**Background**

Laboratory staff measure small volumes of watery liquids by hand, hundreds of times a day. We need an adjustable single-channel micropipette, worked by the thumb, for 10 to 100 µL with disposable tips. We expect to sell 50,000 a year.

**Goals**

- Draw 100 µL within 0.8 µL (ISO 8655). The volume is set steplessly and read as a figure, to 0.2 µL.
- Delivery can be corrected in service without changing the reading.
- Thumb travel of at most 25 mm, with the last drop blown out.
- At most 10 N to the end of the measured stroke and 35 N in all. The force at least doubles between measuring and blowing out.
- Setting takes at most 50 N·mm and doesn't drift.
- The tip comes off without being touched, never while dispensing, with at most 35 N. Fitting it takes at most 40 N.
- Mass of at most 100 g.

**Constraints**

- It takes standard 200 µL tips: 51 mm long, with a socket 5.2 mm wide at the mouth that narrows by 0.07 mm per mm for 10 mm, in a wall of 0.5 mm. The rim is 7 mm across.
- With a tip on, it reaches the bottom of a tube 100 mm deep and 14 mm in bore.
- Length without a tip of at most 290 mm. The grip is at most 40 mm deep, leaving out any finger rest, and 28 mm thick.
- A careless thumb presses the plunger with 40 N.
- The outside is wiped with 70% ethanol. The outer parts below the handle come off by hand and bear steam at 121 °C for 20 minutes.
- The maker is a laboratory instrument firm with machining, moulding and clean assembly. It can buy in castings, pressings, springs, rubber, ground and sintered parts, printed parts, extrusions, electronics and standard hardware.

The designer's answer:

**Where the volume comes from**

A piston moves a cushion of air, and the air draws the liquid, so only the tip gets wet. The piston's diameter comes first. A 2 mm piston needs 32.5 mm to sweep 102 µL, which is over the 25 mm of thumb travel before any blow-out. A 4 mm piston needs only 8.1 mm, but then 0.2 µL is 0.016 mm of stroke. I take 2.85 mm. Its area is 6.38 mm², so 16 mm sweeps 102 µL. The liquid's weight stretches the air, and I estimate that 100 µL is drawn; weighing must confirm that. One turn of a 1.6 mm lead is then 10 µL, and 0.2 µL is 0.032 mm.

One end of the stroke has to move. If I moved the lower stop, the piston would end 14.4 mm higher at 10 µL than at 100, with 92 µL more air under it, and the blow-out stop would have to travel too. So the first stop stays fixed and a hollow micrometer screw moves the upper stop.

The screw is 8 mm stainless 303 with a 4 mm bore, running in a brass insert in the body. The operating rod passes through it, and the rod's collar rests under a calibration screw in the thumbwheel. Turning that screw shifts the upper stop while the counter stands still. It has 1.5 mm each way, or 9.4 µL. This corrects an offset but not an error that grows with stroke, so the piston must be ground: 0.01 mm on its diameter is 0.7 µL at full volume.

For the reading, a barrel scale with a 50-line thimble would be simpler, but its turns lie 1.6 mm apart and the user must add two scales. A slip there is 10 µL. I use three dials with a carry. The units dial is keyed to the screw and has fifty ticks. Once a turn its two teeth move an eight-toothed pinion by 90°, which moves the next dial's twenty teeth by 36°. Between carries the dial's rim locks the pinion. Ticks alone would give no figure to read, so each dial has 0 to 9 pad-printed in black, 2 mm high. They fit the 2.3 mm between the ticks and the part of the rim on which the pinion runs. Acetal takes ink badly, so the faces are flamed first.

The return spring tries to turn the screw with at most 6.3 × 1.6 / 2π = 1.6 N·mm, so modest friction holds the setting. A 2.5 mm rubber ring in the wheel rubs on three lands in the body. The gap is (18.7 − 14.3) / 2 = 2.2 mm, a squeeze of 12%. These lands have no draft, so the squeeze is the same at every height.

**Two stops under one thumb**

The return spring has 0.6 mm wire, is 9 mm across and has 11 coils, which gives 0.17 N/mm. From 48 mm free it stands at 27.7 mm at 100 µL and 11.7 mm at the first stop: 3.5 and 6.3 N. I estimate the seal's drag at 1.5 N, so the thumb feels up to 7.8 N, and 2 N is left to lift the piston.

At the first stop the upper positioner meets the lower one. A blow-out spring of 1 mm wire, 2.4 N/mm, holds the lower one against six ribs in the body. It is squeezed from 25 to 18.2 mm, which is 16.6 N, so with the drag the thumb needs 18 N to go on. After 4 mm the lower positioner meets the seal holder, at 28 N.

**A seal that leaves with the piston**

The seal is turned from PTFE for low drag without grease. Its land has a 2.8 mm bore on the 2.85 mm piston, in a wall of 0.3 mm, and an EPDM O-ring round it closes it as it wears. The same ring seals outward in a 45° seat in the tip holder, squeezed 16%. That seat lets go of the ring, so seal and ring stay on the piston when the holder goes to the autoclave.

With both springs free the stack measures 81 mm. An 85 mm piston carries all of it, and the springs' end coils grip spigots on the positioners and seal holder. It goes in and out as one unit.

The tip holder is PVDF, which bears the steam. Its cone is 4.75 mm at the end and has the tip's own taper. Seated 7 mm deep it measures 5.24 in a 5.2 mm socket, a press of 0.04 mm. The M17 × 1 nut that clamps its flange is PVDF as well, and is undone by hand.

**Getting the tip off**

A third stage on the plunger would need 17.6 + 4 + 7 = 28.6 mm of travel, over the limit, and a hard blow-out could drop the tip. So the ejector has its own button and rod, 16.5 mm behind the axis. The pinions reach 11.4 mm back and the ejector spring's radius is 2.9, which leaves 2.2 mm between them.

The arm carries 20 N back to that rod, about 330 N·mm. A solid PVDF bar in the same 3.4 × 3.3 mm outline would see 54 MPa, about its yield. A channel of 0.5 mm stainless sees about 170 MPa, under the 205 or so of soft 304. Its sleeve has a 6 mm bore and stands 2 mm above the tip's rim. The press is gone after 0.04 / 0.07 = 0.6 mm, well inside the 7 mm of travel.

**Making and joining 50,000**

At this volume moulds pay for the body, buttons, dials, positioners, nut and holder. They ask for draft, here 0.6°, and for gates away from running faces. The body is polypropylene for the ethanol and the weight, moulded over the insert between two long cores, with a slide for the reading window. The thumbwheel is moulded over the screw, and a small collar over the arm's end; that collar snaps onto the ejector rod. Acetal serves for buttons, positioners, wheel and dials, PA6 for the pinions, and polycarbonate for the clear counter cup and its welded cover.

Threaded metal is turned. Rods and piston are cold headed, since each is wire with at most a small upset; the piston is ground and the ejector rod's neck and clip groove are cut afterwards. The arm is stamped. I buy the pinions' axle (ISO 2338), clip (DIN 6799), washer and O-rings.

Polypropylene is softer than PVDF, so I worked out the two places where the body is loaded for years. The six stop ribs bear at most 16.6 N on 7 mm², or 2.4 MPa. The nut's thread engages over 10 mm, about 260 mm² in shear. A thumb's 40 N and some 150 N from tightening by hand make 0.7 MPa there. The plastic yields at about 30 MPa, and I allow 5 for a lasting load.

The counter is built in its cup and snapped into the body. Screw and wheel follow with the friction ring, then the guide bush from below, the operating rod, and the calibration screw with its brake ring. Next come the ejector's rod, spring, washer and button. The loaded piston goes in from below, then tip holder and nut. The push button, gripped by three fine ribs so that it pulls off for calibration, comes next, and the arm last.

**Against the brief**

- 100 µL within 0.8: to be tested by weighing.
- Setting and reading: met, with stops at 0 and 110 µL, ticks of 0.2 µL and printed figures. These are only ink, so the model's dials are plain.
- Correction without changing the reading: met, 9.4 µL each way. The first setting uses up to 5 of that, half a turn of the micrometer screw, for where its thread starts, and some for the scatter of the stack.
- Thumb travel: met, 20 mm at 100 µL and 21.6 at the 110 µL stop.
- Thumb force: 7.8 N, then 18 to 28 N, a step of 2.3 times. Within the limits of 10 and 35 N on paper, but to be tested, since the seal's drag is an estimate.
- Setting torque: estimated at 35 N·mm; torque and drift to be tested.
- Tip off without touch, never while dispensing: met by the separate button. Force: about 20 N on the cone plus 9 N of spring is 29 N. Fitting is estimated at 33 N. Both depend on friction and could pass their limits, so both are to be tested.
- Mass: met, at an estimated 92 g against 100. The body's 25.8 cm³ weigh 23 g in polypropylene, at 0.9 g/cm³, and the other pieces about 69 g. The screw's tube alone is 18 g before threading. In PVDF, at 1.78 g/cm³, the body would weigh 46 g and the whole 115, which is 15 too many.
- Tube: met. For 120 mm above the tip's point the lower end, arm included, is at most 9.2 mm across, and the tube is 100 mm deep and 14 in bore.
- Length: met, 256 mm at the highest setting against 290. Grip: met, 36 mm deep and 24 thick at the widest, against 40 and 28.
- 40 N on the plunger: the rod buckles at about 350 N, and the plastic faces in its path see at most about 14 MPa, inside the push button. The whole stack is to be tested.
- Ethanol and steam: materials chosen for them, cycles to be tested. Arm, nut and holder come off by hand; pulling the arm off should take about 16 N. The handle can't be autoclaved.

The seal's wear and the arm's snap are the other points I would watch. Their life isn't shown yet, so both must be cycled before release.

design.py (build123d, millimetres) builds the pieces and their assembly, and ends with product, the parts list, where each made piece names the folder of its shop programs. Its other words: bodies: what moves as one, the first standing still; joins: how the copies of a body hold; joints: a tree, each at 0 in the pose drawn; stops: copies that meet at the end of a range; couples: gears, screws, belts and cables; followers: pushed along until they touch; springs: their two ends; order: each copy with the way it comes from, and how far; show: about six seconds of the product at work; stands: false if it is held, hung or bolted down; prop: only held or worked on; pushed: stays until it is moved on; bends: pressed aside as the other moves; yearly: how many are made in a year; spec: the ratings, loads, sizes and flows of such a product. Part 1 of 2:

FILE: design.py
"""Adjustable air-displacement micropipette, 10 to 100 microlitres.

Pieces are built upright: z runs up the piston's axis from the body's lower face, and the finger hook points to +x."""
import functools
import math

from build123d import *


DRAFT = math.tan(math.radians(0.6))
PLAY = 0.2  # running fits of moulded pieces, on the diameter
UP = (Align.CENTER, Align.CENTER, Align.MIN)

# Metering: one lead displaces 10.2 microlitres and draws 10, since the liquid's weight stretches the air cushion
PISTON_D, LEAD, UL_A_TURN = 2.85, 1.6, 10
SET_UL, FULL_UL, STOP_UL = 15, 100, 110
RISE, STROKE, LIMIT = (ul / UL_A_TURN * LEAD for ul in (SET_UL, FULL_UL, STOP_UL))
BLOW_OUT = 4

# Body: its sections are (z, tilt, front, back, half thickness, fullness in front, fullness behind)
WINDOW_W, WINDOW_Z, WINDOW_R = 15, (65, 90.5), (1.5, 4.5)
GRIP = [(0, 0, 10.2, 20.7, 10), (22, 0, 10.5, 22.6, 10.6), (44, 0, 10.9, 24.2, 11), (WINDOW_Z[0], 0, 11.2, 24.7, 11.2)]
HEAD = [(80, 0, 11.2, 8.6, 11.2), (84.5, 1, 11.5, 9.6, 11.2), (88.5, 3, 12.8, 10.8, 11.3), (91.5, 5.5, 15.2, 11.2, 11.5, 2.3),
        (93.3, 8, 18.5, 11.2, 11.7, 2.4), (94.3, 9.5, 22.2, 11.2, 11.9, 2.5), (94.8, 10, 26, 11.2, 12, 2.5)]
HOUSING = [(67.5, 0, 5, 24.6, 7.7, 2.2, 3.4), (74, 0, 5, 24.4, 7.7, 2.2, 3.4), (81, 0, 5, 23.9, 7.7, 2.2, 3.4)]
SHOULDER = [HOUSING[-1], (84, 1, 5, 23.5, 7.7, 2.2, 3.4), (86.8, 3, 5, 22.9, 7.4, 2.2, 3.4), (88.5, 4, 5, 22, 6.3, 2.2, 3.4)]
RIM = [(97.2, 9, 26, 11.2, 12, 2.5), (98, 9, 25.7, 10.9, 11.7, 2.5), (98.3, 9, 25, 10.4, 11.1, 2.5)]
AXIS_HEIGHT = HEAD[-1][4]
DISH = [(91, 4, 10.5, 8, 7.5), (96.5, 9, 21, 8, 8.5, 2.5), (100, 9, 23, 8.2, 9, 2.5)]  # hollow of the hook
FLUTES, FLUTE_Z, FLUTE_PITCH, FLUTE_R, FLUTE_DEPTH = 5, 8.5, 11.5, 2.2, 0.6
PANEL_X, PANEL_W, PANEL_Z, PANEL_DEPTH, BADGE_Z, BADGE_D = 2.5, 9, (17, 60), 0.4, 49.5, 12
SPIGOT_D, SPIGOT_PITCH, SPIGOT_L = 17, 1, 12.5
CAGE_BORE, CAGE_Z, SPRING_BORE, THREAD_Z, INSERT_D = 13, -5, 12.6, 30, 12.5
SEAT_RIBS, SEAT_RIB_W, SEAT_BORE = 6, 1.3, 10.8
POCKET_D, POCKET_Z, SLOT_W, SLOT_X = 18.2, 38, 6.8, -11.8
INSERT_H = POCKET_Z - THREAD_Z
READ_W, READ_Z = 8, (39, 57)
HOLLOW_WALL, HOLLOW_R, HOLLOW_Z = (1.3, 1.5), 8.7, 35
TRACK_D, TRACK_BORE, TRACK_Z, LAND_R, LAND_ANGLE = 18.7, 19.2, 62, 3, 149

# Micrometer screw, thumbwheel and operating rod; heights are those at zero volume
WHEEL_D, WHEEL_H, WHEEL_Z, WHEEL_EDGE, KNURLS, KNURL_DEPTH = 17.6, 16, 65, 0.8, 48, 0.4
FRICTION_RING, BRAKE_RING, SEAL_RING = (14, 2.5), (7.5, 1.5), (3.3, 1.5)  # bore and cord, all of 70 Shore A
FRICTION_SEAT_D, FRICTION_GROOVE_W = 14.3, 3.2  # its ring is squeezed 12% at every setting
WHEEL_GROOVE = [(WHEEL_H + way * FRICTION_GROOVE_W) / 2 for way in (-1, 1)]
SCREW_D, SCREW_BORE, SCREW_GRIP, SCREW_THREAD_L, SCREW_CHAMFER = 8, 4, 6, 46, 1
SCREW_Z = THREAD_Z - LIMIT
SCREW_L = WHEEL_Z + SCREW_GRIP - SCREW_Z
KEY_W, KEYWAY_R = 2, 3
BUSH_D, BUSH_PITCH, BUSH_L, BUSH_CHAMFER, BUSH_RELIEF = 4.5, 0.5, 6, 0.3, (3.8, 2)
BUSH_FLANGE_D, BUSH_FLANGE_H, BUSH_HOLE_R, BUSH_TAP_L = 9.5, 1.2, 3.3, BUSH_L + 1.5
CAL_D, CAL_PITCH, CAL_H, CAL_CHAMFER, CAL_GROOVE = 10, 0.75, 8.5, 0.5, (5, 7)
BRAKE_SEAT_D, BRAKE_BORE, BRAKE_Z = 7.7, 10.2, SCREW_GRIP + CAL_GROOVE[0]  # the ring is squeezed 17% in a plain bore above the thread
TOOL_HOLES, TOOL_HOLE_D, TOOL_HOLE_L, TOOL_HOLE_R, TOOL_RING_R = 6, 1.2, 1.8, 2.6, 6.7
CAL_Z = WHEEL_Z + WHEEL_H - CAL_H
CAL_TRAVEL = CAL_Z - WHEEL_Z - SCREW_GRIP  # each way: it takes up where the micrometer thread starts, and the scatter of the stack
ROD_D, COLLAR_D, COLLAR_H, COLLAR_CONE, POINT = 2.5, 3.6, 1.2, 1, 0.3
ROD_Z, GUIDE_D = SCREW_Z - BUSH_FLANGE_H - CAL_TRAVEL, ROD_D + 0.1
BUTTON_D, BUTTON_H, BUTTON_RIM_Z, BUTTON_Z, BUTTON_GRIP = 18, 9, 5.8, 105.5, 5.5
BUTTON_RIB_W, BUTTON_RIB_L, BUTTON_RIB_CRUSH = 0.3, 4, 0.1
ROD_L = BUTTON_Z + BUTTON_GRIP - ROD_Z

# Counter: twenty teeth on a dial, eight on a pinion
MODULE, DIAL_TEETH, PINION_TEETH, BACKLASH = 0.6, 20, 8, 0.1
AXLE_X, AXLE_D, AXLE_L, AXLE_SEAT = -MODULE * (DIAL_TEETH + PINION_TEETH) / 2, 1.5, 18, 1.6
AXLE_ROOM = 0.7  # past its end, for the length tolerance of ISO 2338
GATE_POCKET_W, GATE_POCKET_H = 2, 0.6  # in the pinion's hub
DIAL_R, DIAL_PITCH, DIAL_H, TOOTH_H, END_PLAY, TICKS = 6.35, 6, 5.9, 1.2, 0.4, 50
CUP_FLOOR, CUP_BORE, CUP_H, COVER_H, COVER_SPIGOT, PANE_BARB = 1.2, 14.2, 20.2, 1.5, 1, 0.5
DIAL_Z, AXLE_Z = POCKET_Z + CUP_FLOOR, POCKET_Z + 1.5
PINION_Z = DIAL_Z + DIAL_H - 2 * TOOTH_H + END_PLAY

# Piston and springs (wire, outside, active coils, free length)
PISTON_L, PISTON_HEAD_D, PISTON_HEAD_H, PISTON_GRIP = 85, 4.5, 1.5, 4  # with the springs free it stands 4 out of the seal
PISTON_END_D, PISTON_POINT_L = 2, 1.2
FLANGE_H, FIRST_STOP_Z, SECOND_STOP_Z = 1.5, 0, -17
RETURN_SPRING, BLOW_SPRING, EJECT_SPRING = (0.6, 9, 11, 48), (1, 9, 7, 25), (0.7, 5.8, 20, 57)
SPRING_GRIP, RETURN_GUIDE_D, BLOW_GUIDE_D, GATE_FLAT_X = 0.2, 7, 6.5, 6
SEAL_Z, SEAL_D, SEAL_H, SEAL_SLEEVE_D, SEAL_SLEEVE_L, GLAND_D = -27, 9.4, 0.8, 3.4, 1.3, 7.7
SEAL_BORE, SEAL_LAND, SEAL_RELIEF, SEAL_RAMP, SEAL_MOUTH = 2.8, 0.4, 2.95, 0.25, 3.8
SEAL_RING_DROP = (GLAND_D - SEAL_SLEEVE_D) / 2 / (2 + math.sqrt(2))  # the ring's place between flange, sleeve and 45 degree seat, squeezed 16%
RETURN_L = ROD_Z + RISE - PISTON_HEAD_H - FLANGE_H - CAGE_Z
BLOW_Z = SEAL_Z + SEAL_H + FLANGE_H
BLOW_L = CAGE_Z - FLANGE_H - BLOW_Z

# Tip holder and nut
HOLDER_D, HOLDER_STEP_Z, STEM_D, TIP_Z = 13.4, -31, 7.6, -124
CONE_D, CONE_TAPER, CONE_L = 4.75, 0.07, 10  # tip cone 200
HOLDER_FLANGE_D, HOLDER_FLANGE_H, CHAMBER_D, AIRWAY_D = 15.6, 1.8, 10.4, (4.8, 3.9, 2)
NUT_D, NUT_Z, NUT_H, NUT_COLLAR, NUT_RIBS, NUT_GROOVE_W, NUT_GROOVE_DEPTH = 20, -16.5, 14, 2.7, 18, 0.9, 0.4
NUT_END_D, NUT_EDGE, NUT_DRAW = 18, 0.4, 1  # both threads run on by NUT_DRAW or more when the flange is clamped
NUT_LIP, NUT_THREAD_Z = -SPIGOT_L - HOLDER_FLANGE_H - NUT_Z, -SPIGOT_L - NUT_DRAW - NUT_Z

# Disposable tip 200: its collar is a thin socket with a rim and ribs
SOCKET_D, SOCKET_DEPTH, SOCKET_WALL = 5.2, 7, 0.5  # seated so deep, the cone has 0.04 of press
TIP_RIM_D, TIP_RIM_H, TIP_RIBS, TIP_RIB_W, TIP_COLLAR_H = 7, 1, 6, 0.4, 9
TIP_L, TIP_END_D, TIP_ORIFICE = 51, 1, 0.5
TIP_RIM_Z = TIP_Z + SOCKET_DEPTH

EJECT_X, EJECT_TRAVEL = -16.5, 7
EJECT_STEM_D, EJECT_CAP_D, EJECT_CAP_H, EJECT_Z, EJECT_CAP_Z = 9.6, 12, 2.6, 80, 95.5
EJECT_ROD_Z, EJECT_ROD_L, EJECT_RECESS, EJECT_END_D, EJECT_POINT_L = 6, 89, 6, 1.3, 1.5
NECK_D, NECK_Z, NECK_L = 2, 16, 1.2  # from the rod's point
CLIP_GROOVE, CLIP_GROOVE_W, CLIP_D, CLIP_H = 1.9, 0.55, 4.5, 0.5  # DIN 6799
WASHER_BORE, WASHER_D, WASHER_H = 2.7, 6, 0.5  # ISO 7089 M2.5
EJECT_L = EJECT_Z + EJECT_RECESS - WASHER_H - POCKET_Z
SHEET, SEAM, ARM_TOP_Z, SHANK_R, CHANNEL_R, SLEEVE_R = 0.5, 0.2, 5, 1.7, 4.6, 3.5
CRANK_Z, CRANK_R, CRANK_ANGLE, CRANK_L, SLEEVE_Z, SLEEVE_L, WING_Z, ARM_LEG = -10.5, 25, 28, 16, -115, 6.5, -103, 12
ARM_EDGE = [(-14.9, CRANK_Z), (-13.6, -18), (-9.8, -26), (-5, -34), (-2.3, -42), (-1.6, -50)]  # the channel's edge, from the side
ARM_HOLE_D, ARM_HOLE_Z, CLIP_Z = 1.2, 3, HOLLOW_Z - CLIP_H
JAW_Z, JAW_H, JAW_W, JAW_T, JAW_L, JAW_SLIT, JAW_MOUTH, BARB_GAP = 0.5, 24.5, 6.8, 4.8, 12, 1, 4, 2.1  # the arm's collar


def half_section(*points):
    """A face in XZ from (radius, z) corners, to revolve."""
    return Face(Wire.make_polygon([(r, 0, z) for r, z in points]))


def ring_section(r0, r1, z0, z1):
    return half_section((r0, z0), (r1, z0), (r1, z1), (r0, z1))


def drafted(d, z0, z1, x=0):
    """A round of diameter d at z0 that narrows toward z1."""
    return Solid.make_cone(d / 2, d / 2 - DRAFT * abs(z1 - z0), abs(z1 - z0), Plane((x, 0, z0), x_dir=(0, 1, 0), z_dir=(0, 0, z1 - z0)))


def egg_point(degrees, front, back, half, nose=2.2, tail=2.4):
    """A point of the handle's section, which is widest 1 behind the axis."""
    c, s = math.cos(math.radians(degrees)), math.sin(math.radians(degrees))
    power, reach = (nose, front + 1) if c > 0 else (tail, back - 1)
    r = (abs(c) ** power + abs(s) ** power) ** (-1 / power)
    return Vector(r * c * reach - 1, r * s * half)


def egg(z, tilt, front, back, half, *fullness, inset=0):
    halves = []
    for start, way, reach in ((-90, 1, front + 1), (90, -1, back - 1)):
        points = [egg_point(start + 15 * k, front - inset, back - inset, half - inset, *fullness) for k in range(13)]
        halves.append(Edge.make_spline(points, [(way * reach / 3.7, 0), (-way * reach / 3.7, 0)], parameters=list(range(13)), scale=False))
    return Pos(0, 0, z) * Rot(0, -tilt, 0) * Face(Wire(halves))


def lofted(rows, inset=0, ruled=False):
    return Solid.make_loft([egg(*row, inset=inset).outer_wire() for row in rows], ruled)


def grip_at(z):
    """Front, back and half thickness of the grip at a height."""
    a, b = next(pair for pair in zip(GRIP, GRIP[1:]) if z <= pair[1][0])
    return [u + (v - u) * (z - a[0]) / (b[0] - a[0]) for u, v in zip(a[2:], b[2:])]


def keyhole(d, w, x):
    """The counter's plan: round for the dials, with a tail for the pinions."""
    with BuildSketch() as plan:
        Circle(d / 2)
        Rectangle(-x, w, align=(Align.MAX, Align.CENTER))
    return plan.face()


def ring_track(top):
    """The bore round the thumbwheel clears the friction ring, so that no window's edge meets it.

    The ring rubs on three lands without draft: a flat in front balances two ridges behind."""
    with BuildPart() as track:
        add(drafted(TRACK_BORE + 2 * DRAFT * (top - TRACK_Z), top, TRACK_Z))
        with BuildSketch(Plane.XY.offset(TRACK_Z)):
            with Locations((TRACK_D / 2, 0)):
                Rectangle(2, 10, align=(Align.MIN, Align.CENTER))
            with Locations([Vector(TRACK_D / 2 + LAND_R, 0).rotate(Axis.Z, way * LAND_ANGLE) for way in (-1, 1)]):
                Circle(LAND_R)
        extrude(amount=top - TRACK_Z, mode=Mode.SUBTRACT)
    return track.part


@functools.cache
def upper_room():
    """What the upper core leaves: the pocket for counter and wheel, the hollow of the hook, and the ejector's bore."""
    top, stop = DISH[-1][0] + 4, EJECT_Z - EJECT_TRAVEL
    with BuildPart() as room:
        add(drafted(EJECT_STEM_D + 0.65, top, POCKET_Z, EJECT_X))
        with BuildSketch(Plane.XY.offset(POCKET_Z)):  # three ribs guide the spring and stop the button
            with Locations((EJECT_X, 0)), PolarLocations(EJECT_SPRING[1] / 2 + 2.4, 3, 90, 270):
                Rectangle(4.2, 2)
        extrude(amount=stop - POCKET_Z, taper=math.degrees(DRAFT), mode=Mode.SUBTRACT)
        add([drafted(POCKET_D + 2 * DRAFT * (TRACK_Z - POCKET_Z), TRACK_Z, POCKET_Z), ring_track(top)])
        with BuildSketch(Plane.XY.offset(POCKET_Z)):
            Rectangle(1.4 - SLOT_X, SLOT_W, align=(Align.MAX, Align.CENTER))
        extrude(amount=top - POCKET_Z, taper=-math.degrees(DRAFT))
        add(lofted(DISH, ruled=True))
    return room.part


def hollow(z):
    """The plan of the hollow round the ejector rod."""
    with BuildSketch() as plan:
        front, back, half = grip_at(0)
        add(egg(0, 0, front, back - HOLLOW_WALL[0], half - HOLLOW_WALL[1], inset=DRAFT * z))
        Circle(HOLLOW_R + DRAFT * z, mode=Mode.SUBTRACT)
        split(bisect_by=Plane.YZ.offset(-5.5 - DRAFT * z), keep=Keep.BOTTOM)
    return Pos(0, 0, z) * plan.face()


@functools.cache
def lower_room():
    """What the lower core leaves: the spring bore, and the hollow and guide of the ejector rod."""
    with BuildPart() as room:
        add([drafted(CAGE_BORE, -SPIGOT_L, CAGE_Z), drafted(SPRING_BORE, CAGE_Z, THREAD_Z)])
        with BuildSketch(Plane.XY.offset(CAGE_Z)):  # these ribs guide the return spring, and their ends seat the lower positioner
            with PolarLocations(SEAT_BORE / 2, SEAT_RIBS, 180 / SEAT_RIBS):
                Rectangle(2, SEAT_RIB_W, align=(Align.MIN, Align.CENTER))
        extrude(amount=THREAD_Z - CAGE_Z, taper=-math.degrees(DRAFT), mode=Mode.SUBTRACT)
        loft([hollow(0), hollow(HOLLOW_Z)], ruled=True)
        add([Pos(0, y) * drafted(2.8, HOLLOW_Z, WINDOW_Z[0] - 0.5, -11.3) for y in (-5.6, 5.6)])  # core out the flanks
        add(drafted(ROD_D + 0.3, HOLLOW_Z, POCKET_Z, EJECT_X))
    return room.part


def reading_window():
    """The opening in front of the dials, with a pointer on its lower edge."""
    z0, z1 = READ_Z
    with BuildSketch(Plane.YZ.offset(POCKET_D / 2 - 2)) as opening:
        with Locations((0, (z0 + z1) / 2)):
            RectangleRounded(READ_W, z1 - z0, 0.5)
        Polygon((-0.8, z0), (0.8, z0), (0, z0 + 1), align=None, mode=Mode.SUBTRACT)
    return extrude(opening.sketch, 6, mode=Mode.PRIVATE)


def flute(z):
    """One groove of the grip; it runs out at both ends."""
    path = []
    for degrees, depth in ((88, -0.3), (102, FLUTE_DEPTH), (120, FLUTE_DEPTH), (140, FLUTE_DEPTH), (163, -0.3)):
        a, b = (egg_point(degrees + d, *grip_at(z)) for d in (0, 0.1))
        path.append(a + (b - a).cross(Vector(0, 0, 1)).normalized() * (FLUTE_R - depth) + Vector(0, 0, z))
    edge = Edge.make_spline(path)
    return Solid.sweep(Face(Wire.make_circle(FLUTE_R, Plane(edge @ 0, z_dir=edge % 0, x_dir=(0, 0, 1)))), Wire([edge]))


@functools.cache
def make_body():
    with BuildPart() as panel:
        with BuildSketch(Plane.XZ):
            with Locations((PANEL_X, sum(PANEL_Z) / 2)):
                Rectangle(PANEL_W, PANEL_Z[1] - PANEL_Z[0])
            with Locations((PANEL_X, BADGE_Z)):
                Circle(BADGE_D / 2)
        extrude(amount=15, both=True)
        add(lofted(GRIP, PANEL_DEPTH), mode=Mode.SUBTRACT)
    with BuildPart() as housing:  # slim, so that the thumb reaches the wheel
        add([lofted([GRIP[-1], HOUSING[0]]), lofted(HOUSING), lofted(SHOULDER)])
        split(bisect_by=Plane.YZ.offset(WINDOW_R[0] + 1 - WINDOW_W / 2), keep=Keep.BOTTOM)
    with BuildPart() as body:
        add([lofted(GRIP), lofted(HEAD), lofted([HEAD[-1], RIM[0]]), lofted(RIM)])
        extrude(egg(*HEAD[0]), HEAD[0][0] - WINDOW_Z[0], dir=(0, 0, -1))
        add(housing.part)
        with BuildSketch(Plane.XZ) as window:
            with Locations((0, sum(WINDOW_Z) / 2)):
                Rectangle(WINDOW_W - 0.2, WINDOW_Z[1] - WINDOW_Z[0])
            fillet(window.vertices().group_by(Axis.Y)[0], WINDOW_R[0])
            fillet(window.vertices().group_by(Axis.Y)[-1], WINDOW_R[1])
        extrude(amount=15, both=True, taper=-1, mode=Mode.SUBTRACT)
        add(panel.part, mode=Mode.SUBTRACT)
        flutes = [flute(FLUTE_Z + k * FLUTE_PITCH) for k in range(FLUTES)]
        add(flutes + [f.mirror(Plane.XZ) for f in flutes], mode=Mode.SUBTRACT)
        extrude(Face(Wire.make_circle(SPIGOT_D / 2)), -SPIGOT_L)
        add([upper_room(), lower_room(), reading_window()], mode=Mode.SUBTRACT)
        with Locations((0, 0, THREAD_Z)):
            Cylinder(INSERT_D / 2, INSERT_H, align=UP, mode=Mode.SUBTRACT)
    return body.part.translate((0, 0, -THREAD_Z), transform=True)  # its datum is the insert's seat, toward which it shrinks in the mould


def make_thread_insert():
    """The micrometer screw's nut; it is knurled outside."""
    with BuildPart() as insert:
        Cylinder(INSERT_D / 2, INSERT_H, align=UP)
        Hole(SCREW_D / 2)
    return insert.part


def make_push_button():
    """Three fine ribs grip the plain rod, so that it pulls off by hand for calibration."""
    r, bore = BUTTON_D / 2, GUIDE_D / 2
    with BuildPart() as button:
        with BuildSketch(Plane.XZ):
            with BuildLine():
                Polyline((0, BUTTON_H), (0, BUTTON_GRIP), (bore, BUTTON_GRIP), (bore, 0.3), (bore + 0.3, 0), (2.6, 0), (2.8, 1.5))
                RadiusArc((2.8, 1.5), (r - 1, BUTTON_RIM_Z - 1.3), 9)
                ThreePointArc((r - 1, BUTTON_RIM_Z - 1.3), (r, BUTTON_RIM_Z), (r - 1, BUTTON_RIM_Z + 1.3))
                TangentArc((0, BUTTON_H), (r - 1, BUTTON_RIM_Z + 1.3), tangent=(1, 0))
            make_face()
        revolve(axis=Axis.Z)
        with BuildSketch(Plane.XY.offset(BUTTON_GRIP)):
            with PolarLocations(bore, 3):
                Rectangle(0.4, BUTTON_RIB_W)
            Circle(ROD_D / 2 - BUTTON_RIB_CRUSH, mode=Mode.SUBTRACT)
        extrude(amount=-BUTTON_RIB_L)
    return button.part


def make_operating_rod():
    """The cone under its collar leads that into the micrometer screw."""
    with BuildPart() as rod:
        Cylinder(ROD_D / 2, ROD_L, align=UP)
        chamfer(rod.edges().filter_by(GeomType.CIRCLE), POINT)
        with Locations((0, 0, CAL_Z - ROD_Z - COLLAR_H)):
            Cylinder(COLLAR_D / 2, COLLAR_H, align=UP)
            Cone(ROD_D / 2, COLLAR_D / 2, COLLAR_CONE, align=(Align.CENTER, Align.CENTER, Align.MAX))
    return rod.part


def make_micrometer_screw():
    with BuildPart() as screw:
        Cylinder(SCREW_D / 2, SCREW_L, align=UP)
        chamfer(screw.edges().sort_by(Axis.Z)[0], SCREW_CHAMFER)
        Cylinder(SCREW_BORE / 2, SCREW_L, align=UP, mode=Mode.SUBTRACT)
        Cylinder(BUSH_D / 2, BUSH_TAP_L, align=UP, mode=Mode.SUBTRACT)
        with BuildSketch(Plane.YZ.offset(KEYWAY_R)):
            SlotCenterToCenter(2 * SCREW_THREAD_L, KEY_W, rotation=90)
        extrude(amount=2, mode=Mode.SUBTRACT)
    return screw.part


def make_guide_bush():
    """Its flange stops the screw at the top of its range. A pin key unscrews it, and the screw then winds right out for a new friction ring."""
    with BuildPart() as bush:
        Cylinder(BUSH_D / 2, BUSH_L, align=UP)
        chamfer(bush.edges().sort_by(Axis.Z)[-1], BUSH_CHAMFER)
        revolve(ring_section(BUSH_RELIEF[0] / 2, BUSH_D, 0, BUSH_RELIEF[1]), Axis.Z, mode=Mode.SUBTRACT)
        extrude(Face(Wire.make_circle(BUSH_FLANGE_D / 2)), -BUSH_FLANGE_H)
        Hole(GUIDE_D / 2)
        with PolarLocations(BUSH_HOLE_R, 2):
            Hole(TOOL_HOLE_D / 2)
    return bush.part


def make_thumbwheel():
    r, groove_r, edge, brake = WHEEL_D / 2, FRICTION_SEAT_D / 2, WHEEL_EDGE, BRAKE_BORE / 2
    lower, upper = WHEEL_GROOVE
    bore = [(brake + 0.3, WHEEL_H), (brake, WHEEL_H - 0.5), (brake, BRAKE_Z), (CAL_D / 2, BRAKE_Z), (CAL_D / 2, SCREW_GRIP), (SCREW_D / 2, SCREW_GRIP)]
    with BuildPart() as wheel:
        with BuildSketch():
            Polygon(*[(Vector(r - KNURL_DEPTH * (k % 3 == 2), 0).rotate(Axis.Z, 360 / KNURLS * (k // 3 + (-0.2, 0.2, 0.5)[k % 3]))) for k in range(3 * KNURLS)], align=None)
        extrude(amount=WHEEL_H)
        revolve(half_section((SCREW_D / 2, 0), (r - edge, 0), (r + edge, 2 * edge), (r + edge, lower), (groove_r, lower), (groove_r, upper), (r + edge, upper),
                             (r + edge, WHEEL_H - 2 * edge), (r - edge, WHEEL_H), *bore), Axis.Z, mode=Mode.INTERSECT)
        revolve(half_section((5.7, 0), (7, 0), (6.9, 4.5), (5.8, 4.5)), Axis.Z, mode=Mode.SUBTRACT)  # cored from below
        with Locations((0, 0, WHEEL_H)), PolarLocations(TOOL_RING_R, 2):
            Hole(TOOL_HOLE_D / 2, TOOL_HOLE_L)
    return wheel.part


def make_calibration_screw():
    with BuildPart() as screw:
        Cylinder(CAL_D / 2, CAL_H, align=UP)
        chamfer(screw.edges().filter_by(GeomType.CIRCLE), CAL_CHAMFER)
        revolve(ring_section(BRAKE_SEAT_D / 2, CAL_D, *CAL_GROOVE), Axis.Z, mode=Mode.SUBTRACT)
        Hole(GUIDE_D / 2)
        with Locations((0, 0, CAL_H)), PolarLocations(TOOL_HOLE_R, TOOL_HOLES):
            Hole(TOOL_HOLE_D / 2, TOOL_HOLE_L)
    return screw.part


def tooth(teeth, tip):
    """An involute tooth along +x, standing on the centre."""
    base, pressure = MODULE * teeth / 2 * math.cos(math.radians(20)), math.radians(20)

    def flank(r, side):
        roll = math.acos(min(base / r, 1))
        half = (math.pi / 2 - BACKLASH / MODULE) / teeth + math.tan(pressure) - pressure - math.tan(roll) + roll
        return Vector(r * math.cos(half), side * r * math.sin(half))

    left, right = ([flank(r, side) for r in (base, (base + tip) / 2, tip)] for side in (1, -1))
    edges = [Edge.make_three_point_arc(*left), Edge.make_three_point_arc(*right), Edge.make_three_point_arc(left[2], (tip, 0), right[2])]
    return Face(Wire([*edges, Edge.make_line(left[0], (0, 0)), Edge.make_line((0, 0), right[0])]))


def root_r(teeth):
    return MODULE * (teeth / 2 - 1.25)


def dial(foot):
    """The drum from the height foot up, with the two carry teeth and, between them, the notch that unlocks the pinion."""
    rim, half_pitch = DIAL_H - TOOTH_H, 180 / DIAL_TEETH
    with BuildSketch() as carry:
        Circle(root_r(DIAL_TEETH))
        add([Rot(0, 0, way * half_pitch) * tooth(DIAL_TEETH, DIAL_R) for way in (1, -1)])
    with BuildSketch() as notch:
        Polygon((0, 0), *[Vector(DIAL_R + 1, 0).rotate(Axis.Z, way * half_pitch) for way in (-1, 1)], align=None)
        add(carry.sketch, mode=Mode.SUBTRACT)
    with BuildPart() as drum:
        with Locations((0, 0, foot)):
            Cylinder(DIAL_R, rim - foot, align=UP)
        extrude(Pos(0, 0, rim) * carry.sketch, TOOTH_H, dir=(0, 0, 1))
        extrude(Pos(0, 0, rim) * notch.sketch, TOOTH_H, dir=(0, 0, -1), mode=Mode.SUBTRACT)
    return drum.part


def make_units_dial():
    with BuildPart() as units:
        add(dial(0))
        with BuildSketch() as bore:
            Circle((SCREW_D + PLAY) / 2)
            with Locations((KEYWAY_R + PLAY, 0)):
                Rectangle(2, KEY_W - PLAY, align=(Align.MIN, Align.CENTER), mode=Mode.SUBTRACT)
        extrude(amount=DIAL_H, mode=Mode.SUBTRACT)
        places = PolarLocations(DIAL_R, TICKS, -dial_turn(0)).locations  # a tick for each 0.2 microlitres, longer at whole ones; the first meets the pointer as the carry ends
        add([place * Pos(-0.15, -0.12) * Solid.make_box(1, 0.24, 0.9 if k % 5 else 1.6) for k, place in enumerate(places)], mode=Mode.SUBTRACT)
    return units.part


def make_counting_dial():
    with BuildPart() as counting:
        with BuildSketch():
            Circle(root_r(DIAL_TEETH))
            with PolarLocations(0, DIAL_TEETH, 180 / DIAL_TEETH):
                add(tooth(DIAL_TEETH, DIAL_R))
        extrude(amount=TOOTH_H + END_PLAY)
        add(dial(TOOTH_H + END_PLAY))
        Hole((SCREW_D + PLAY) / 2)
    return counting.part


def make_carry_pinion():
    """Every second tooth is long: two of those lie on the dial's rim and lock the pinion."""
    shape = tooth(PINION_TEETH, MODULE * (PINION_TEETH / 2 + 1))
    top = 3 * TOOTH_H - END_PLAY
    with BuildPart() as pinion:
        Cylinder(root_r(PINION_TEETH), DIAL_H, align=UP)
        for k in range(PINION_TEETH):
            foot = 0 if k % 2 else TOOTH_H
            extrude(Pos(0, 0, foot) * Rot(0, 0, k * 360 / PINION_TEETH) * shape, top - foot, dir=(0, 0, 1))
        Hole((AXLE_D + PLAY) / 2)
        with Locations((0, 0, DIAL_H)):  # sinks the gate's stub below the thrust face
            Box(root_r(PINION_TEETH), GATE_POCKET_W, GATE_POCKET_H, align=(Align.MIN, Align.CENTER, Align.MAX), mode=Mode.SUBTRACT)
    return pinion.part


def cup_room():
    """The inside of the counter cup, its open back, and the slits that free the pane."""
    pane_top, lean = READ_Z[1] - POCKET_Z - 0.1, DRAFT * CUP_H
    with BuildPart() as room:
        add(drafted(CUP_BORE + 2 * lean, CUP_H, CUP_FLOOR))
        with BuildSketch(Plane.YZ):
            y = SLOT_W / 2 + 0.1
            Polygon((-y, CUP_FLOOR), (y, CUP_FLOOR), (y + lean, CUP_H), (-y - lean, CUP_H), align=None)
        extrude(amount=SLOT_X - 1)
        with BuildSketch(Plane.YZ):
            y = READ_W / 2
            Polygon((0, pane_top), (y - lean, pane_top), (y, 3), (y + 1, 3), (y + 1 + lean, CUP_H), (0, CUP_H), align=None)
            mirror(about=Plane.YZ)
        extrude(amount=POCKET_D / 2 + 2)
    return room.part


def make_counter_cup():
    """Clear. The pane in front of the dials is a tongue, and springs out into the body's window."""
    r, lean = (POCKET_D - PLAY) / 2, DRAFT * CUP_H
    with BuildPart() as cup:
        add(drafted(2 * (r + lean), CUP_H, 0))
        extrude(keyhole(CUP_BORE, SLOT_W - PLAY, SLOT_X + PLAY), CUP_FLOOR)
        revolve(Rot(0, 0, -20) * half_section((r - 1, 3), (r, 3), (r + lean + PLAY / 2 + PANE_BARB, CUP_H), (r - 1, CUP_H)), Axis.Z, 40)
        add(cup_room(), mode=Mode.SUBTRACT)
        add(drafted(3.7, CUP_FLOOR, PINION_Z - POCKET_Z, AXLE_X))
        with Locations((AXLE_X, 0, AXLE_Z - POCKET_Z)):
            Cylinder(AXLE_SEAT / 2, AXLE_L, align=UP, mode=Mode.SUBTRACT)
        Hole(SCREW_D / 2 + 0.3)
    return cup.part


def make_counter_cover():
    """Its collar stops the thumbwheel at zero."""
    top = POCKET_Z + CUP_H
    with BuildPart() as cover:
        extrude(keyhole(POCKET_D + PLAY, SLOT_W + PLAY, SLOT_X), COVER_H)
        add(drafted(CUP_BORE + 0.3, 0, -COVER_SPIGOT))
        add(drafted(3.7, 0, PINION_Z + 2 * DIAL_H + END_PLAY - top, AXLE_X))
        add(drafted(11.4, COVER_H, WHEEL_Z - top))
        add(drafted(SCREW_D + 0.7, WHEEL_Z - top, -2), mode=Mode.SUBTRACT)
        with Locations((AXLE_X, 0, AXLE_Z + AXLE_ROOM - top)):
            Cylinder(AXLE_SEAT / 2, AXLE_L, align=UP, mode=Mode.SUBTRACT)
    return cover.part


def make_piston():
    with BuildPart() as piston:
        extrude(Face(Wire.make_circle(PISTON_D / 2)), PISTON_POINT_L - PISTON_L)
        with Locations((0, 0, -PISTON_L)):
            Cone(PISTON_END_D / 2, PISTON_D / 2, PISTON_POINT_L, align=UP)
        extrude(Face(Wire.make_circle(PISTON_HEAD_D / 2)), -PISTON_HEAD_H)
    return piston.part


def spring_spigot(spring, z, way):
    """A spring's end coil grips it. Four of them chain springs, positioners and seal holder to the piston, as one unit."""
    wire, outer = spring[:2]
    r, end = (outer + SPRING_GRIP) / 2 - wire, z + way * 1.5 * wire
    return revolve(half_section((0, z), (r, z), (r, end), (r - 0.3, end + way * 0.6), (0, end + way * 0.6)), Axis.Z, mode=Mode.PRIVATE)


def make_upper_positioner():
    """The return spring holds it against the piston's head; the press fit only keeps it on in handling."""
    length = ROD_Z - PISTON_HEAD_H - FIRST_STOP_Z
    with BuildPart() as positioner:
        add(drafted(RETURN_SPRING[1] + 0.7, 0, -FLANGE_H))
        add([spring_spigot(RETURN_SPRING, -FLANGE_H, -1), drafted(RETURN_GUIDE_D, 0, -length)])
        Cylinder(PISTON_D / 2 - 0.04, 2 * PISTON_GRIP, mode=Mode.SUBTRACT)
        add(drafted(PISTON_D + 0.4, -length, -PISTON_GRIP), mode=Mode.SUBTRACT)
    return positioner.part


def make_lower_positioner():
    """The first stop is its upper end, the second stop its lower end."""
    top, foot = FIRST_STOP_Z - CAGE_Z, SECOND_STOP_Z + BLOW_OUT - CAGE_Z
    with BuildPart() as positioner:
        add(drafted(CAGE_BORE - 0.4, -FLANGE_H, 0))
        add([spring_spigot(RETURN_SPRING, 0, 1), drafted(RETURN_GUIDE_D, 0, top)])
        add([spring_spigot(BLOW_SPRING, -FLANGE_H, -1), drafted(BLOW_GUIDE_D, -FLANGE_H, foot)])
        add(drafted(PISTON_D + 0.55, foot, top), mode=Mode.SUBTRACT)
        split(bisect_by=Plane.YZ.offset(GATE_FLAT_X), keep=Keep.BOTTOM)  # keeps the gate's stub off the body's bore
    return positioner.part


def make_seal_holder():
    top = SECOND_STOP_Z - SEAL_Z - SEAL_H
    with BuildPart() as holder:
        add(drafted(SEAL_D, 0, FLANGE_H))
        add([spring_spigot(BLOW_SPRING, FLANGE_H, 1), drafted(BLOW_GUIDE_D, FLANGE_H, top)])
        add(drafted(PISTON_D + 0.45, top, 0), mode=Mode.SUBTRACT)
    return holder.part


def seal_bore():
    """From the flange down, as (radius, z): a lead-in, and between two ramps the land, level with the O-ring."""
    relief, land, top, foot = SEAL_RELIEF / 2, SEAL_BORE / 2, SEAL_LAND / 2 - SEAL_RING_DROP, -SEAL_LAND / 2 - SEAL_RING_DROP
    return [(SEAL_MOUTH / 2, SEAL_H), (relief, 0.1), (relief, top + SEAL_RAMP), (land, top), (land, foot), (relief, foot - SEAL_RAMP), (relief, -SEAL_SLEEVE_L)]


def make_seal():
    """The O-ring closes its thin sleeve on the piston as the land wears, and seals outward."""
    r, sleeve = SEAL_D / 2, SEAL_SLEEVE_D / 2
    with BuildPart() as seal:
        revolve(half_section(*seal_bore(), (sleeve, -SEAL_SLEEVE_L), (sleeve, 0), (r, 0), (r, SEAL_H)), Axis.Z)
    return seal.part


def holder_bore():
    """From the mouth of the tip holder down to the end of its cone, as (radius, z).

    The blow-out spring presses the O-ring into a 45 degree seat, which lets go of it, so that ring and seal come out on the piston."""
    chamber, gland, (wide, middle, end) = CHAMBER_D / 2, GLAND_D / 2, (d / 2 for d in AIRWAY_D)
    seat = [(gland, SEAL_Z), (wide, SEAL_Z - gland + wide)]
    return [(chamber, 1.5 - SPIGOT_L), (chamber - 0.17, SEAL_Z), *seat, (middle, ROD_Z - BLOW_OUT - PISTON_L), (end, TIP_Z)]


def make_tip_holder():
    r, lip, flange, foot = HOLDER_D / 2, (CAGE_BORE - PLAY) / 2, HOLDER_FLANGE_D / 2, -SPIGOT_L - HOLDER_FLANGE_H
    cone = [(CONE_D / 2 - 0.25, TIP_Z), (CONE_D / 2 + 0.01, TIP_Z + 0.3), ((CONE_D + CONE_TAPER * CONE_L) / 2, TIP_Z + CONE_L)]
    with BuildPart() as holder:
        revolve(half_section(*holder_bore(), *cone, (STEM_D / 2, HOLDER_STEP_Z - 1), (r - 0.2, HOLDER_STEP_Z), (r, foot),
                             (flange, foot), (flange, -SPIGOT_L), (lip, -SPIGOT_L), (lip, 1.5 - SPIGOT_L)), Axis.Z)
    return holder.part


def make_tip():
    """Its socket wedges on the tip holder's cone, the ejector pushes on its rim, and its ribs stand on the rack."""
    mouth, throat = SOCKET_D / 2, (SOCKET_D - CONE_TAPER * CONE_L) / 2
    with BuildPart() as tip:
        revolve(half_section((0, 0), (mouth + SOCKET_WALL, 0), (throat + SOCKET_WALL, -CONE_L), (TIP_END_D / 2, -TIP_L), (0, -TIP_L)), Axis.Z)
        extrude(Face(Wire.make_circle(TIP_RIM_D / 2)), -TIP_RIM_H)
        with BuildSketch():
            with PolarLocations(0, TIP_RIBS):
                Rectangle(TIP_RIM_D, TIP_RIB_W, align=(Align.MIN, Align.CENTER))
            Circle(TIP_RIM_D / 2, mode=Mode.INTERSECT)
        extrude(amount=-TIP_COLLAR_H)
        revolve(half_section((0, 0), (mouth, 0), (throat, -CONE_L), (TIP_ORIFICE / 2, -TIP_L), (0, -TIP_L)), Axis.Z, mode=Mode.SUBTRACT)
    return tip.part


def make_connecting_nut():
    r, floor, top = NUT_D / 2, NUT_D / 2 - NUT_GROOVE_DEPTH, NUT_H - NUT_EDGE
    hole, recess, bore = HOLDER_D / 2 + 0.15, HOLDER_FLANGE_D / 2 + 0.15, SPIGOT_D / 2
    with BuildPart() as nut:
        revolve(half_section((hole, 0), (NUT_END_D / 2, 0), (floor - 0.1, NUT_COLLAR), (r, NUT_COLLAR), (r + 0.1, top), (r + 0.1 - NUT_EDGE, NUT_H),
                             (bore, NUT_H), (bore, NUT_THREAD_Z), (recess, NUT_THREAD_Z), (recess, NUT_LIP), (hole, NUT_LIP)), Axis.Z)
        fillet(nut.edges().group_by(Axis.Z)[0].sort_by(SortBy.RADIUS)[-1], 0.6)
        ends = [Wire.make_polygon([(x, -w, z), (r + 1, -w - 0.2, z), (r + 1, w + 0.2, z), (x, w, z)])
                for x, w, z in ((floor + 0.1, NUT_GROOVE_W / 2 - 0.12, NUT_H), (floor - 0.05, NUT_GROOVE_W / 2, NUT_COLLAR))]
        with PolarLocations(0, NUT_RIBS):
            add(Solid.make_loft(ends, ruled=True), mode=Mode.SUBTRACT)
    return nut.part


def make_ejector_button():
    cap_z = EJECT_CAP_Z - EJECT_Z
    with BuildPart() as button:
        with Locations(((EJECT_STEM_D - EJECT_CAP_D) / 2 + 0.2, 0, cap_z)):
            Cylinder(EJECT_CAP_D / 2, EJECT_CAP_H, align=UP)
        fillet(button.edges().sort_by(Axis.Z)[-1], 1.5)
        add(drafted(EJECT_STEM_D + 0.1, cap_z, 0))
        add(drafted(WASHER_D + 0.4, 0, EJECT_RECESS), mode=Mode.SUBTRACT)
        Cylinder(ROD_D / 2 - 0.04, EJECT_ROD_Z + EJECT_ROD_L - EJECT_Z, align=UP, mode=Mode.SUBTRACT)
    return button.part


def make_ejector_rod():
    """Knurled inside the ejector button. Its point finds the arm's collar, whose barbs snap into the neck and ride out over its 45 degree flank."""
    r, neck, clip = ROD_D / 2, NECK_D / 2, CLIP_Z - EJECT_ROD_Z
    with BuildPart() as rod:
        revolve(half_section((0, 0), (EJECT_END_D / 2, 0), (r, EJECT_POINT_L), (r, EJECT_ROD_L - POINT), (r - POINT, EJECT_ROD_L), (0, EJECT_ROD_L)), Axis.Z)
        revolve(half_section((r, NECK_Z - r + neck), (r, NECK_Z + NECK_L), (neck, NECK_Z + NECK_L), (neck, NECK_Z)), Axis.Z, mode=Mode.SUBTRACT)
        revolve(ring_section(CLIP_GROOVE / 2, ROD_D, clip, clip + CLIP_GROOVE_W), Axis.Z, mode=Mode.SUBTRACT)
    return rod.part


def arm_form(inset, past=0):
    """A U section along the arm's back, through the crank and down to the sleeve's end; its legs point to the tip holder."""
    with BuildLine() as line:
        knee = JernArc((EJECT_X - SHANK_R, CRANK_Z), (0, -1), CRANK_R, CRANK_ANGLE)
        shin = Line(knee @ 1, knee @ 1 + (knee % 1) * CRANK_L)
        JernArc(shin @ 1, shin % 1, CRANK_R, -CRANK_ANGLE)
    back, down = Plane.XZ * line.wire(), Vector(0, 0, -1)
    spots = [(back @ (k / 10), back % (k / 10), SHANK_R + (CHANNEL_R - SHANK_R) * math.sin(math.pi * k / 20) ** 2) for k in range(11)]
    spots.append((Vector(-SLEEVE_R, 0, WING_Z), down, SLEEVE_R))
    sections = []
    for at, way, radius in spots:
        r = radius - inset
        legs = Wire.make_polygon([(radius, -r), (ARM_LEG, -r), (ARM_LEG, r), (radius, r)], close=False)
        sections.append(Plane(at, x_dir=way.cross(Vector(0, 1, 0)), z_dir=-way) * Wire([Edge.make_three_point_arc((radius, r), (inset, 0), (radius, -r)), *legs.edges()]))
    ends = [Solid.extrude(Face(sections[k]), down * length) for k, length in ((0, CRANK_Z - ARM_TOP_Z - past), (-1, WING_Z - SLEEVE_Z + past))]
    return Solid.make_loft(sections[:-1]) + [Solid.make_loft(sections[-2:]), *ends]


def arm_trim():
    """What lies beyond the arm's edge, seen from the side."""
    top = SLEEVE_Z + SLEEVE_L
    with BuildSketch(Plane.XZ) as side:
        with BuildLine():
            Spline(*ARM_EDGE, tangents=[(0, -1), (0, -1)])
            Line(ARM_EDGE[-1], (-0.5, WING_Z - 1))
            TangentArc((-0.5, WING_Z - 1), (2.5, top), tangent=(0, -1))
            Polyline((2.5, top), (ARM_LEG, top), (ARM_LEG, ARM_TOP_Z), (ARM_EDGE[0][0], ARM_TOP_Z), ARM_EDGE[0])
        make_face()
    return extrude(side.sketch, CHANNEL_R + 1, both=True, mode=Mode.PRIVATE)


@functools.cache
def pressed_arm():
    """The channel, with the sleeve's two wings still straight."""
    with BuildPart() as channel:
        add(arm_form(0))
        add([arm_form(SHEET), arm_trim()], mode=Mode.SUBTRACT)
        split(bisect_by=Plane.YZ.offset((SLEEVE_R - SHEET / 2) * math.pi / 2 - SEAM / 2), keep=Keep.BOTTOM)
        with BuildSketch(Plane.YZ.offset(EJECT_X)):  # keys the collar
            with Locations((0, ARM_HOLE_Z)):
                Circle(ARM_HOLE_D / 2)
        extrude(amount=-SHANK_R - 1, mode=Mode.SUBTRACT)
    return channel.part


@functools.cache
def make_ejector_arm():
    """One piece: the wings are curled shut to the sleeve, whose bore is under the collar of a tip 200."""
    with BuildPart() as wings:
        revolve(Rot(0, 0, -90) * ring_section(SLEEVE_R - SHEET, SLEEVE_R, SLEEVE_Z, WING_Z), Axis.Z, 180)
        with Locations((0, 0, SLEEVE_Z)):
            Box(ARM_LEG, SEAM, 2 * SLEEVE_L, align=UP, mode=Mode.SUBTRACT)
        add(arm_trim(), mode=Mode.SUBTRACT)
    with BuildPart() as arm:
        add(pressed_arm())
        split(bisect_by=Plane.YZ, keep=Keep.BOTTOM)
        add(wings.part)
    return arm.part


def collar_socket():
    """The room for the ejector rod: a seat for its point, a funnel, and two straight barbs."""
    floor, r, barb = EJECT_ROD_Z - JAW_Z, (ROD_D + 0.08) / 2, BARB_GAP / 2
    slope, crest = 2 * EJECT_POINT_L / (ROD_D - EJECT_END_D), floor + NECK_Z + 0.05
    with BuildPart() as socket:
        revolve(half_section((0, floor), (EJECT_END_D / 2, floor), (r, floor + slope * (r - EJECT_END_D / 2)), (r, crest + 1), (JAW_MOUTH / 2, JAW_H), (0, JAW_H)), Axis.Z)
        with BuildSketch(Plane.YZ):
            Polygon((r, crest - r + barb), (r, crest + 1), (barb, crest + 0.4), (barb, crest), align=None)
            mirror(about=Plane.XZ)
        extrude(amount=r, both=True, mode=Mode.SUBTRACT)
    return socket.part


def make_arm_collar(over_arm=True):
    """Moulded over the arm's upper end. Its two long jaws snap onto the ejector rod, and pull off with about 16 N."""
    with BuildPart() as collar:
        with BuildSketch():
            SlotOverall(JAW_W, JAW_T, rotation=90)
        extrude(amount=JAW_H)
        add(collar_socket(), mode=Mode.SUBTRACT)
        with BuildSketch(Plane.YZ):
            with Locations((0, JAW_H)):
                SlotOverall(2 * JAW_L, JAW_SLIT, rotation=90)
        extrude(amount=JAW_T, both=True, mode=Mode.SUBTRACT)
        if over_arm:
            add(Pos(-EJECT_X, 0, -JAW_Z) * make_ejector_arm(), mode=Mode.SUBTRACT)
    return collar.part


def make_spring(spring, length):
    wire, outer = spring[:2]
    with BuildPart() as coil:
        Cylinder(outer / 2, length, align=UP)
        Hole(outer / 2 - wire)
    return coil.part

def make_o_ring(bore, cord):
    with BuildPart() as ring:
        Torus((bore + cord) / 2, cord / 2)
    return ring.part


def make_e_clip():
    with BuildPart() as clip:
        with BuildSketch():
            Circle(CLIP_D / 2)
            Circle(CLIP_GROOVE / 2, mode=Mode.SUBTRACT)
            Rectangle(CLIP_D, 0.85 * CLIP_GROOVE, align=(Align.MIN, Align.CENTER), mode=Mode.SUBTRACT)
        extrude(amount=CLIP_H)
    return clip.part


def make_washer():
    with BuildPart() as washer:
        Cylinder(WASHER_D / 2, WASHER_H, align=UP)
        Hole(WASHER_BORE / 2)
    return washer.part


def make_axle():
    with BuildPart() as axle:
        Cylinder(AXLE_D / 2, AXLE_L, align=UP)
        chamfer(axle.edges().filter_by(GeomType.CIRCLE), 0.15)
    return axle.part


def place(z, x=0, turn=0):
    """From the upright frame to the pipette lying on its side."""
    return Pos(x, z, AXIS_HEIGHT) * Rot(-90, 0, 0) * Rot(0, 0, turn)


def point(z, x=0):
    return [x, z, AXIS_HEIGHT]


def dial_turn(digit):
    """A dial's notch passes the pinion between 9 and 0."""
    return 180 + 36 * (digit - 9.5)


if __name__ == "__main__":
    counting_dial, pinion, key_turn = make_counting_dial(), make_carry_pinion(), dial_turn(SET_UL % 10)
    assembly = Compound(children=[
        place(THREAD_Z) * make_body(),  # Body-1
        place(THREAD_Z) * make_thread_insert(),  # Thread insert-1
        place(POCKET_Z) * make_counter_cup(),  # Counter cup-1
        place(AXLE_Z, AXLE_X) * make_axle(),  # Axle-1
        place(DIAL_Z, turn=key_turn) * make_units_dial(),  # Units dial-1
        place(DIAL_Z + DIAL_PITCH, turn=dial_turn(SET_UL // 10)) * counting_dial,  # Counting dial-1
        place(DIAL_Z + 2 * DIAL_PITCH, turn=dial_turn(0)) * counting_dial,  # Counting dial-2
        *[place(PINION_Z + k * DIAL_PITCH, AXLE_X) * pinion for k in range(2)],  # Carry pinion
        place(POCKET_Z + CUP_H) * make_counter_cover(),  # Counter cover-1
        place(SCREW_Z + RISE, turn=key_turn) * make_micrometer_screw(),  # Micrometer screw-1
        place(WHEEL_Z + RISE) * make_thumbwheel(),  # Thumbwheel-1
        place(WHEEL_Z + RISE + WHEEL_H / 2) * make_o_ring(*FRICTION_RING),  # Friction ring-1
        place(SCREW_Z + RISE) * make_guide_bush(),  # Guide bush-1
        place(CAL_Z + RISE) * make_calibration_screw(),  # Calibration screw-1
        place(CAL_Z + RISE + sum(CAL_GROOVE) / 2) * make_o_ring(*BRAKE_RING),  # Brake ring-1
        place(ROD_Z + RISE) * make_operating_rod(),  # Operating rod-1
        place(BUTTON_Z + RISE) * make_push_button(),  # Push button-1
        place(ROD_Z + RISE) * make_piston(),  # Piston-1
        place(ROD_Z + RISE - PISTON_HEAD_H) * make_upper_positioner(),  # Upper positioner-1
        place(CAGE_Z) * make_spring(RETURN_SPRING, RETURN_L),  # Return spring-1
        place(CAGE_Z) * make_lower_positioner(),  # Lower positioner-1
        place(BLOW_Z) * make_spring(BLOW_SPRING, BLOW_L),  # Blow-out spring-1
        place(SEAL_Z + SEAL_H) * make_seal_holder(),  # Seal holder-1
        place(SEAL_Z) * make_seal(),  # Seal-1
        place(SEAL_Z - SEAL_RING_DROP) * make_o_ring(*SEAL_RING),  # O-ring-1
        place(0) * make_tip_holder(),  # Tip holder-1
        place(NUT_Z) * make_connecting_nut(),  # Connecting nut-1
        place(EJECT_ROD_Z, EJECT_X) * make_ejector_rod(),  # Ejector rod-1
        place(CLIP_Z, EJECT_X) * make_e_clip(),  # E-clip-1
        place(POCKET_Z, EJECT_X) * make_spring(EJECT_SPRING, EJECT_L),  # Ejector spring-1
        place(POCKET_Z + EJECT_L, EJECT_X) * make_washer(),  # Washer-1
        place(EJECT_Z, EJECT_X) * make_ejector_button(),  # Ejector button-1
        place(0) * make_ejector_arm(),  # Ejector arm-1
        place(JAW_Z, EJECT_X) * make_arm_collar(),  # Arm collar-1
        place(TIP_RIM_Z) * make_tip(),  # Tip-1
    ])


def made(name, material, finish, **more):
    return {name: {"folder": name.lower().replace(" ", "_").replace("-", "_"), "material": material, "finish": finish, **more}}


def thread(male, d, pitch, z0, z1):
    return {"male": male, "d": d, "pitch": pitch, "from": [0, 0, z0], "to": [0, 0, z1]}


def joint(name, kind, on, z, x=0, **more):
    return {"name": name, "type": kind, "on": on, "moves": name, "at": point(z, x), "axis": ABOVE, **more}


def put(copy, way, travel):
    return {"put": [copy], "from": way, "travel": travel}


def act(name, moves, start, end, grip, at, by, curve):
    return {"act": name, "joint": moves, "from": start, "to": end, "grip": grip, "at": at, "hold": "Body-1", "by": by, "curve": curve, "source": "worked"}


THUMB, METERING = point(BUTTON_Z + RISE + BUTTON_H), ["Return spring-1", ["Seal-1", "Piston-1"]]
TIP_FIT = ["Tip-1", "Tip holder-1"]
ABOVE, BELOW, BEHIND = [0, 1, 0], [0, -1, 0], [-1, 0, 0]
ZERO, FULL, MOST = ((ul - SET_UL) * 360 / UL_A_TURN for ul in (0, FULL_UL, STOP_UL))
CAL_TURN = CAL_TRAVEL / CAL_PITCH * 360
ACETAL, STAINLESS, BRASS = "acetal (POM)", "stainless steel 304", "brass C360"
BLUE, WHITE, BLACK = "#26334a plastic", "#e4e7ec plastic", "black plastic"
THREADS = {
    "spigot": thread(True, SPIGOT_D, SPIGOT_PITCH, -THREAD_Z - SPIGOT_L, -THREAD_Z - 1),
    "insert": thread(False, SCREW_D, LEAD, 0, INSERT_H),
    "screw": thread(True, SCREW_D, LEAD, 0, SCREW_THREAD_L),
    "bush seat": thread(False, BUSH_D, BUSH_PITCH, 0, BUSH_TAP_L),
    "bush": thread(True, BUSH_D, BUSH_PITCH, BUSH_L, BUSH_RELIEF[1]),
    "wheel": thread(False, CAL_D, CAL_PITCH, BRAKE_Z, SCREW_GRIP),
    "calibration": thread(True, CAL_D, CAL_PITCH, 0, CAL_GROOVE[0]),
    "nut": thread(False, SPIGOT_D, SPIGOT_PITCH, NUT_H, NUT_THREAD_Z),
}

product = {
    "name": "Adjustable micropipette, 10 to 100 microlitres",
    "yearly": 50000,
    "stands": False,
    "pieces": {
        **made("Body", "PP", BLUE, threads=[THREADS["spigot"]]),
        **made("Thread insert", BRASS, "brass", threads=[THREADS["insert"]]),
        **made("Counter cup", "PC", "clear"),
        **made("Counter cover", "PC", "clear"),
        **made("Units dial", ACETAL, WHITE),
        **made("Counting dial", ACETAL, WHITE),
        **made("Carry pinion", "PA6", WHITE),
        **made("Micrometer screw", "stainless steel 303", "stainless steel", threads=[THREADS["screw"], THREADS["bush seat"]]),
        **made("Thumbwheel", ACETAL, BLACK, threads=[THREADS["wheel"]]),
        **made("Guide bush", BRASS, "brass", threads=[THREADS["bush"]]),
        **made("Calibration screw", BRASS, "brass", threads=[THREADS["calibration"]]),
        **made("Operating rod", STAINLESS, "stainless steel"),
        **made("Push button", ACETAL, "#d9960c plastic"),
        **made("Piston", "stainless steel 316", "stainless steel"),
        **made("Upper positioner", ACETAL, WHITE),
        **made("Lower positioner", ACETAL, WHITE),
        **made("Return spring", STAINLESS, "stainless steel"),
        **made("Blow-out spring", STAINLESS, "stainless steel"),
        **made("Seal holder", ACETAL, WHITE),
        **made("Seal", "PTFE", WHITE, flexible=True),
        **made("Tip holder", "PVDF", WHITE),
        **made("Connecting nut", "PVDF", BLUE, threads=[THREADS["nut"]]),
        **made("Ejector rod", STAINLESS, "stainless steel"),
        **made("Ejector spring", STAINLESS, "stainless steel"),
        **made("Ejector button", ACETAL, WHITE),
        **made("Ejector arm", STAINLESS, "stainless steel"),
        **made("Arm collar", "PVDF", BLUE),
        "Axle": {"bought": f"ISO2338 {AXLE_D}x{AXLE_L}"},
        "Friction ring": {"bought": "ORING {}x{}".format(*FRICTION_RING), "material": "rubber NBR"},
        "Brake ring": {"bought": "ORING {}x{}".format(*BRAKE_RING), "material": "rubber NBR"},
        "O-ring": {"bought": "ORING {}x{}".format(*SEAL_RING), "material": "rubber EPDM"},
        "E-clip": {"bought": f"DIN6799 {CLIP_GROOVE}"},
        "Washer": {"bought": f"ISO7089 M{ROD_D}", "material": STAINLESS, "finish": "stainless steel"},
        "Tip": {"bought": "pipette tip 200", "material": "PP medical", "finish": "clear", "grams": 0.25, "prop": True},
    },
    "bodies": {
        "frame": ["Body-1"],
        "volume": ["Micrometer screw-1", "Thumbwheel-1", "Friction ring-1", "Guide bush-1"],
        "calibration": ["Calibration screw-1", "Brake ring-1"],
        "plunger": ["Operating rod-1", "Push button-1"],
        "piston": ["Piston-1", "Upper positioner-1"],
        "blow-out": ["Lower positioner-1"],
        "ejector": ["Ejector rod-1", "E-clip-1", "Washer-1", "Ejector button-1", "Ejector arm-1", "Arm collar-1"],
        "tip": ["Tip-1"],
        "units": ["Units dial-1"], "tens": ["Counting dial-1"], "hundreds": ["Counting dial-2"],
        "first carry": ["Carry pinion-1"], "second carry": ["Carry pinion-2"],
    },
    "joins": [
        ["Body-1", "Thread insert-1", "overmould"], ["Counter cup-1", "Body-1", "snap"], ["Counter cover-1", "Counter cup-1", "weld"],
        ["Thumbwheel-1", "Micrometer screw-1", "overmould"],
        ["Push button-1", "Operating rod-1", "press"], ["Upper positioner-1", "Piston-1", "press"],
        ["Ejector button-1", "Ejector rod-1", "press"],
        ["Arm collar-1", "Ejector arm-1", "overmould"], ["Arm collar-1", "Ejector rod-1", "snap"],
    ],
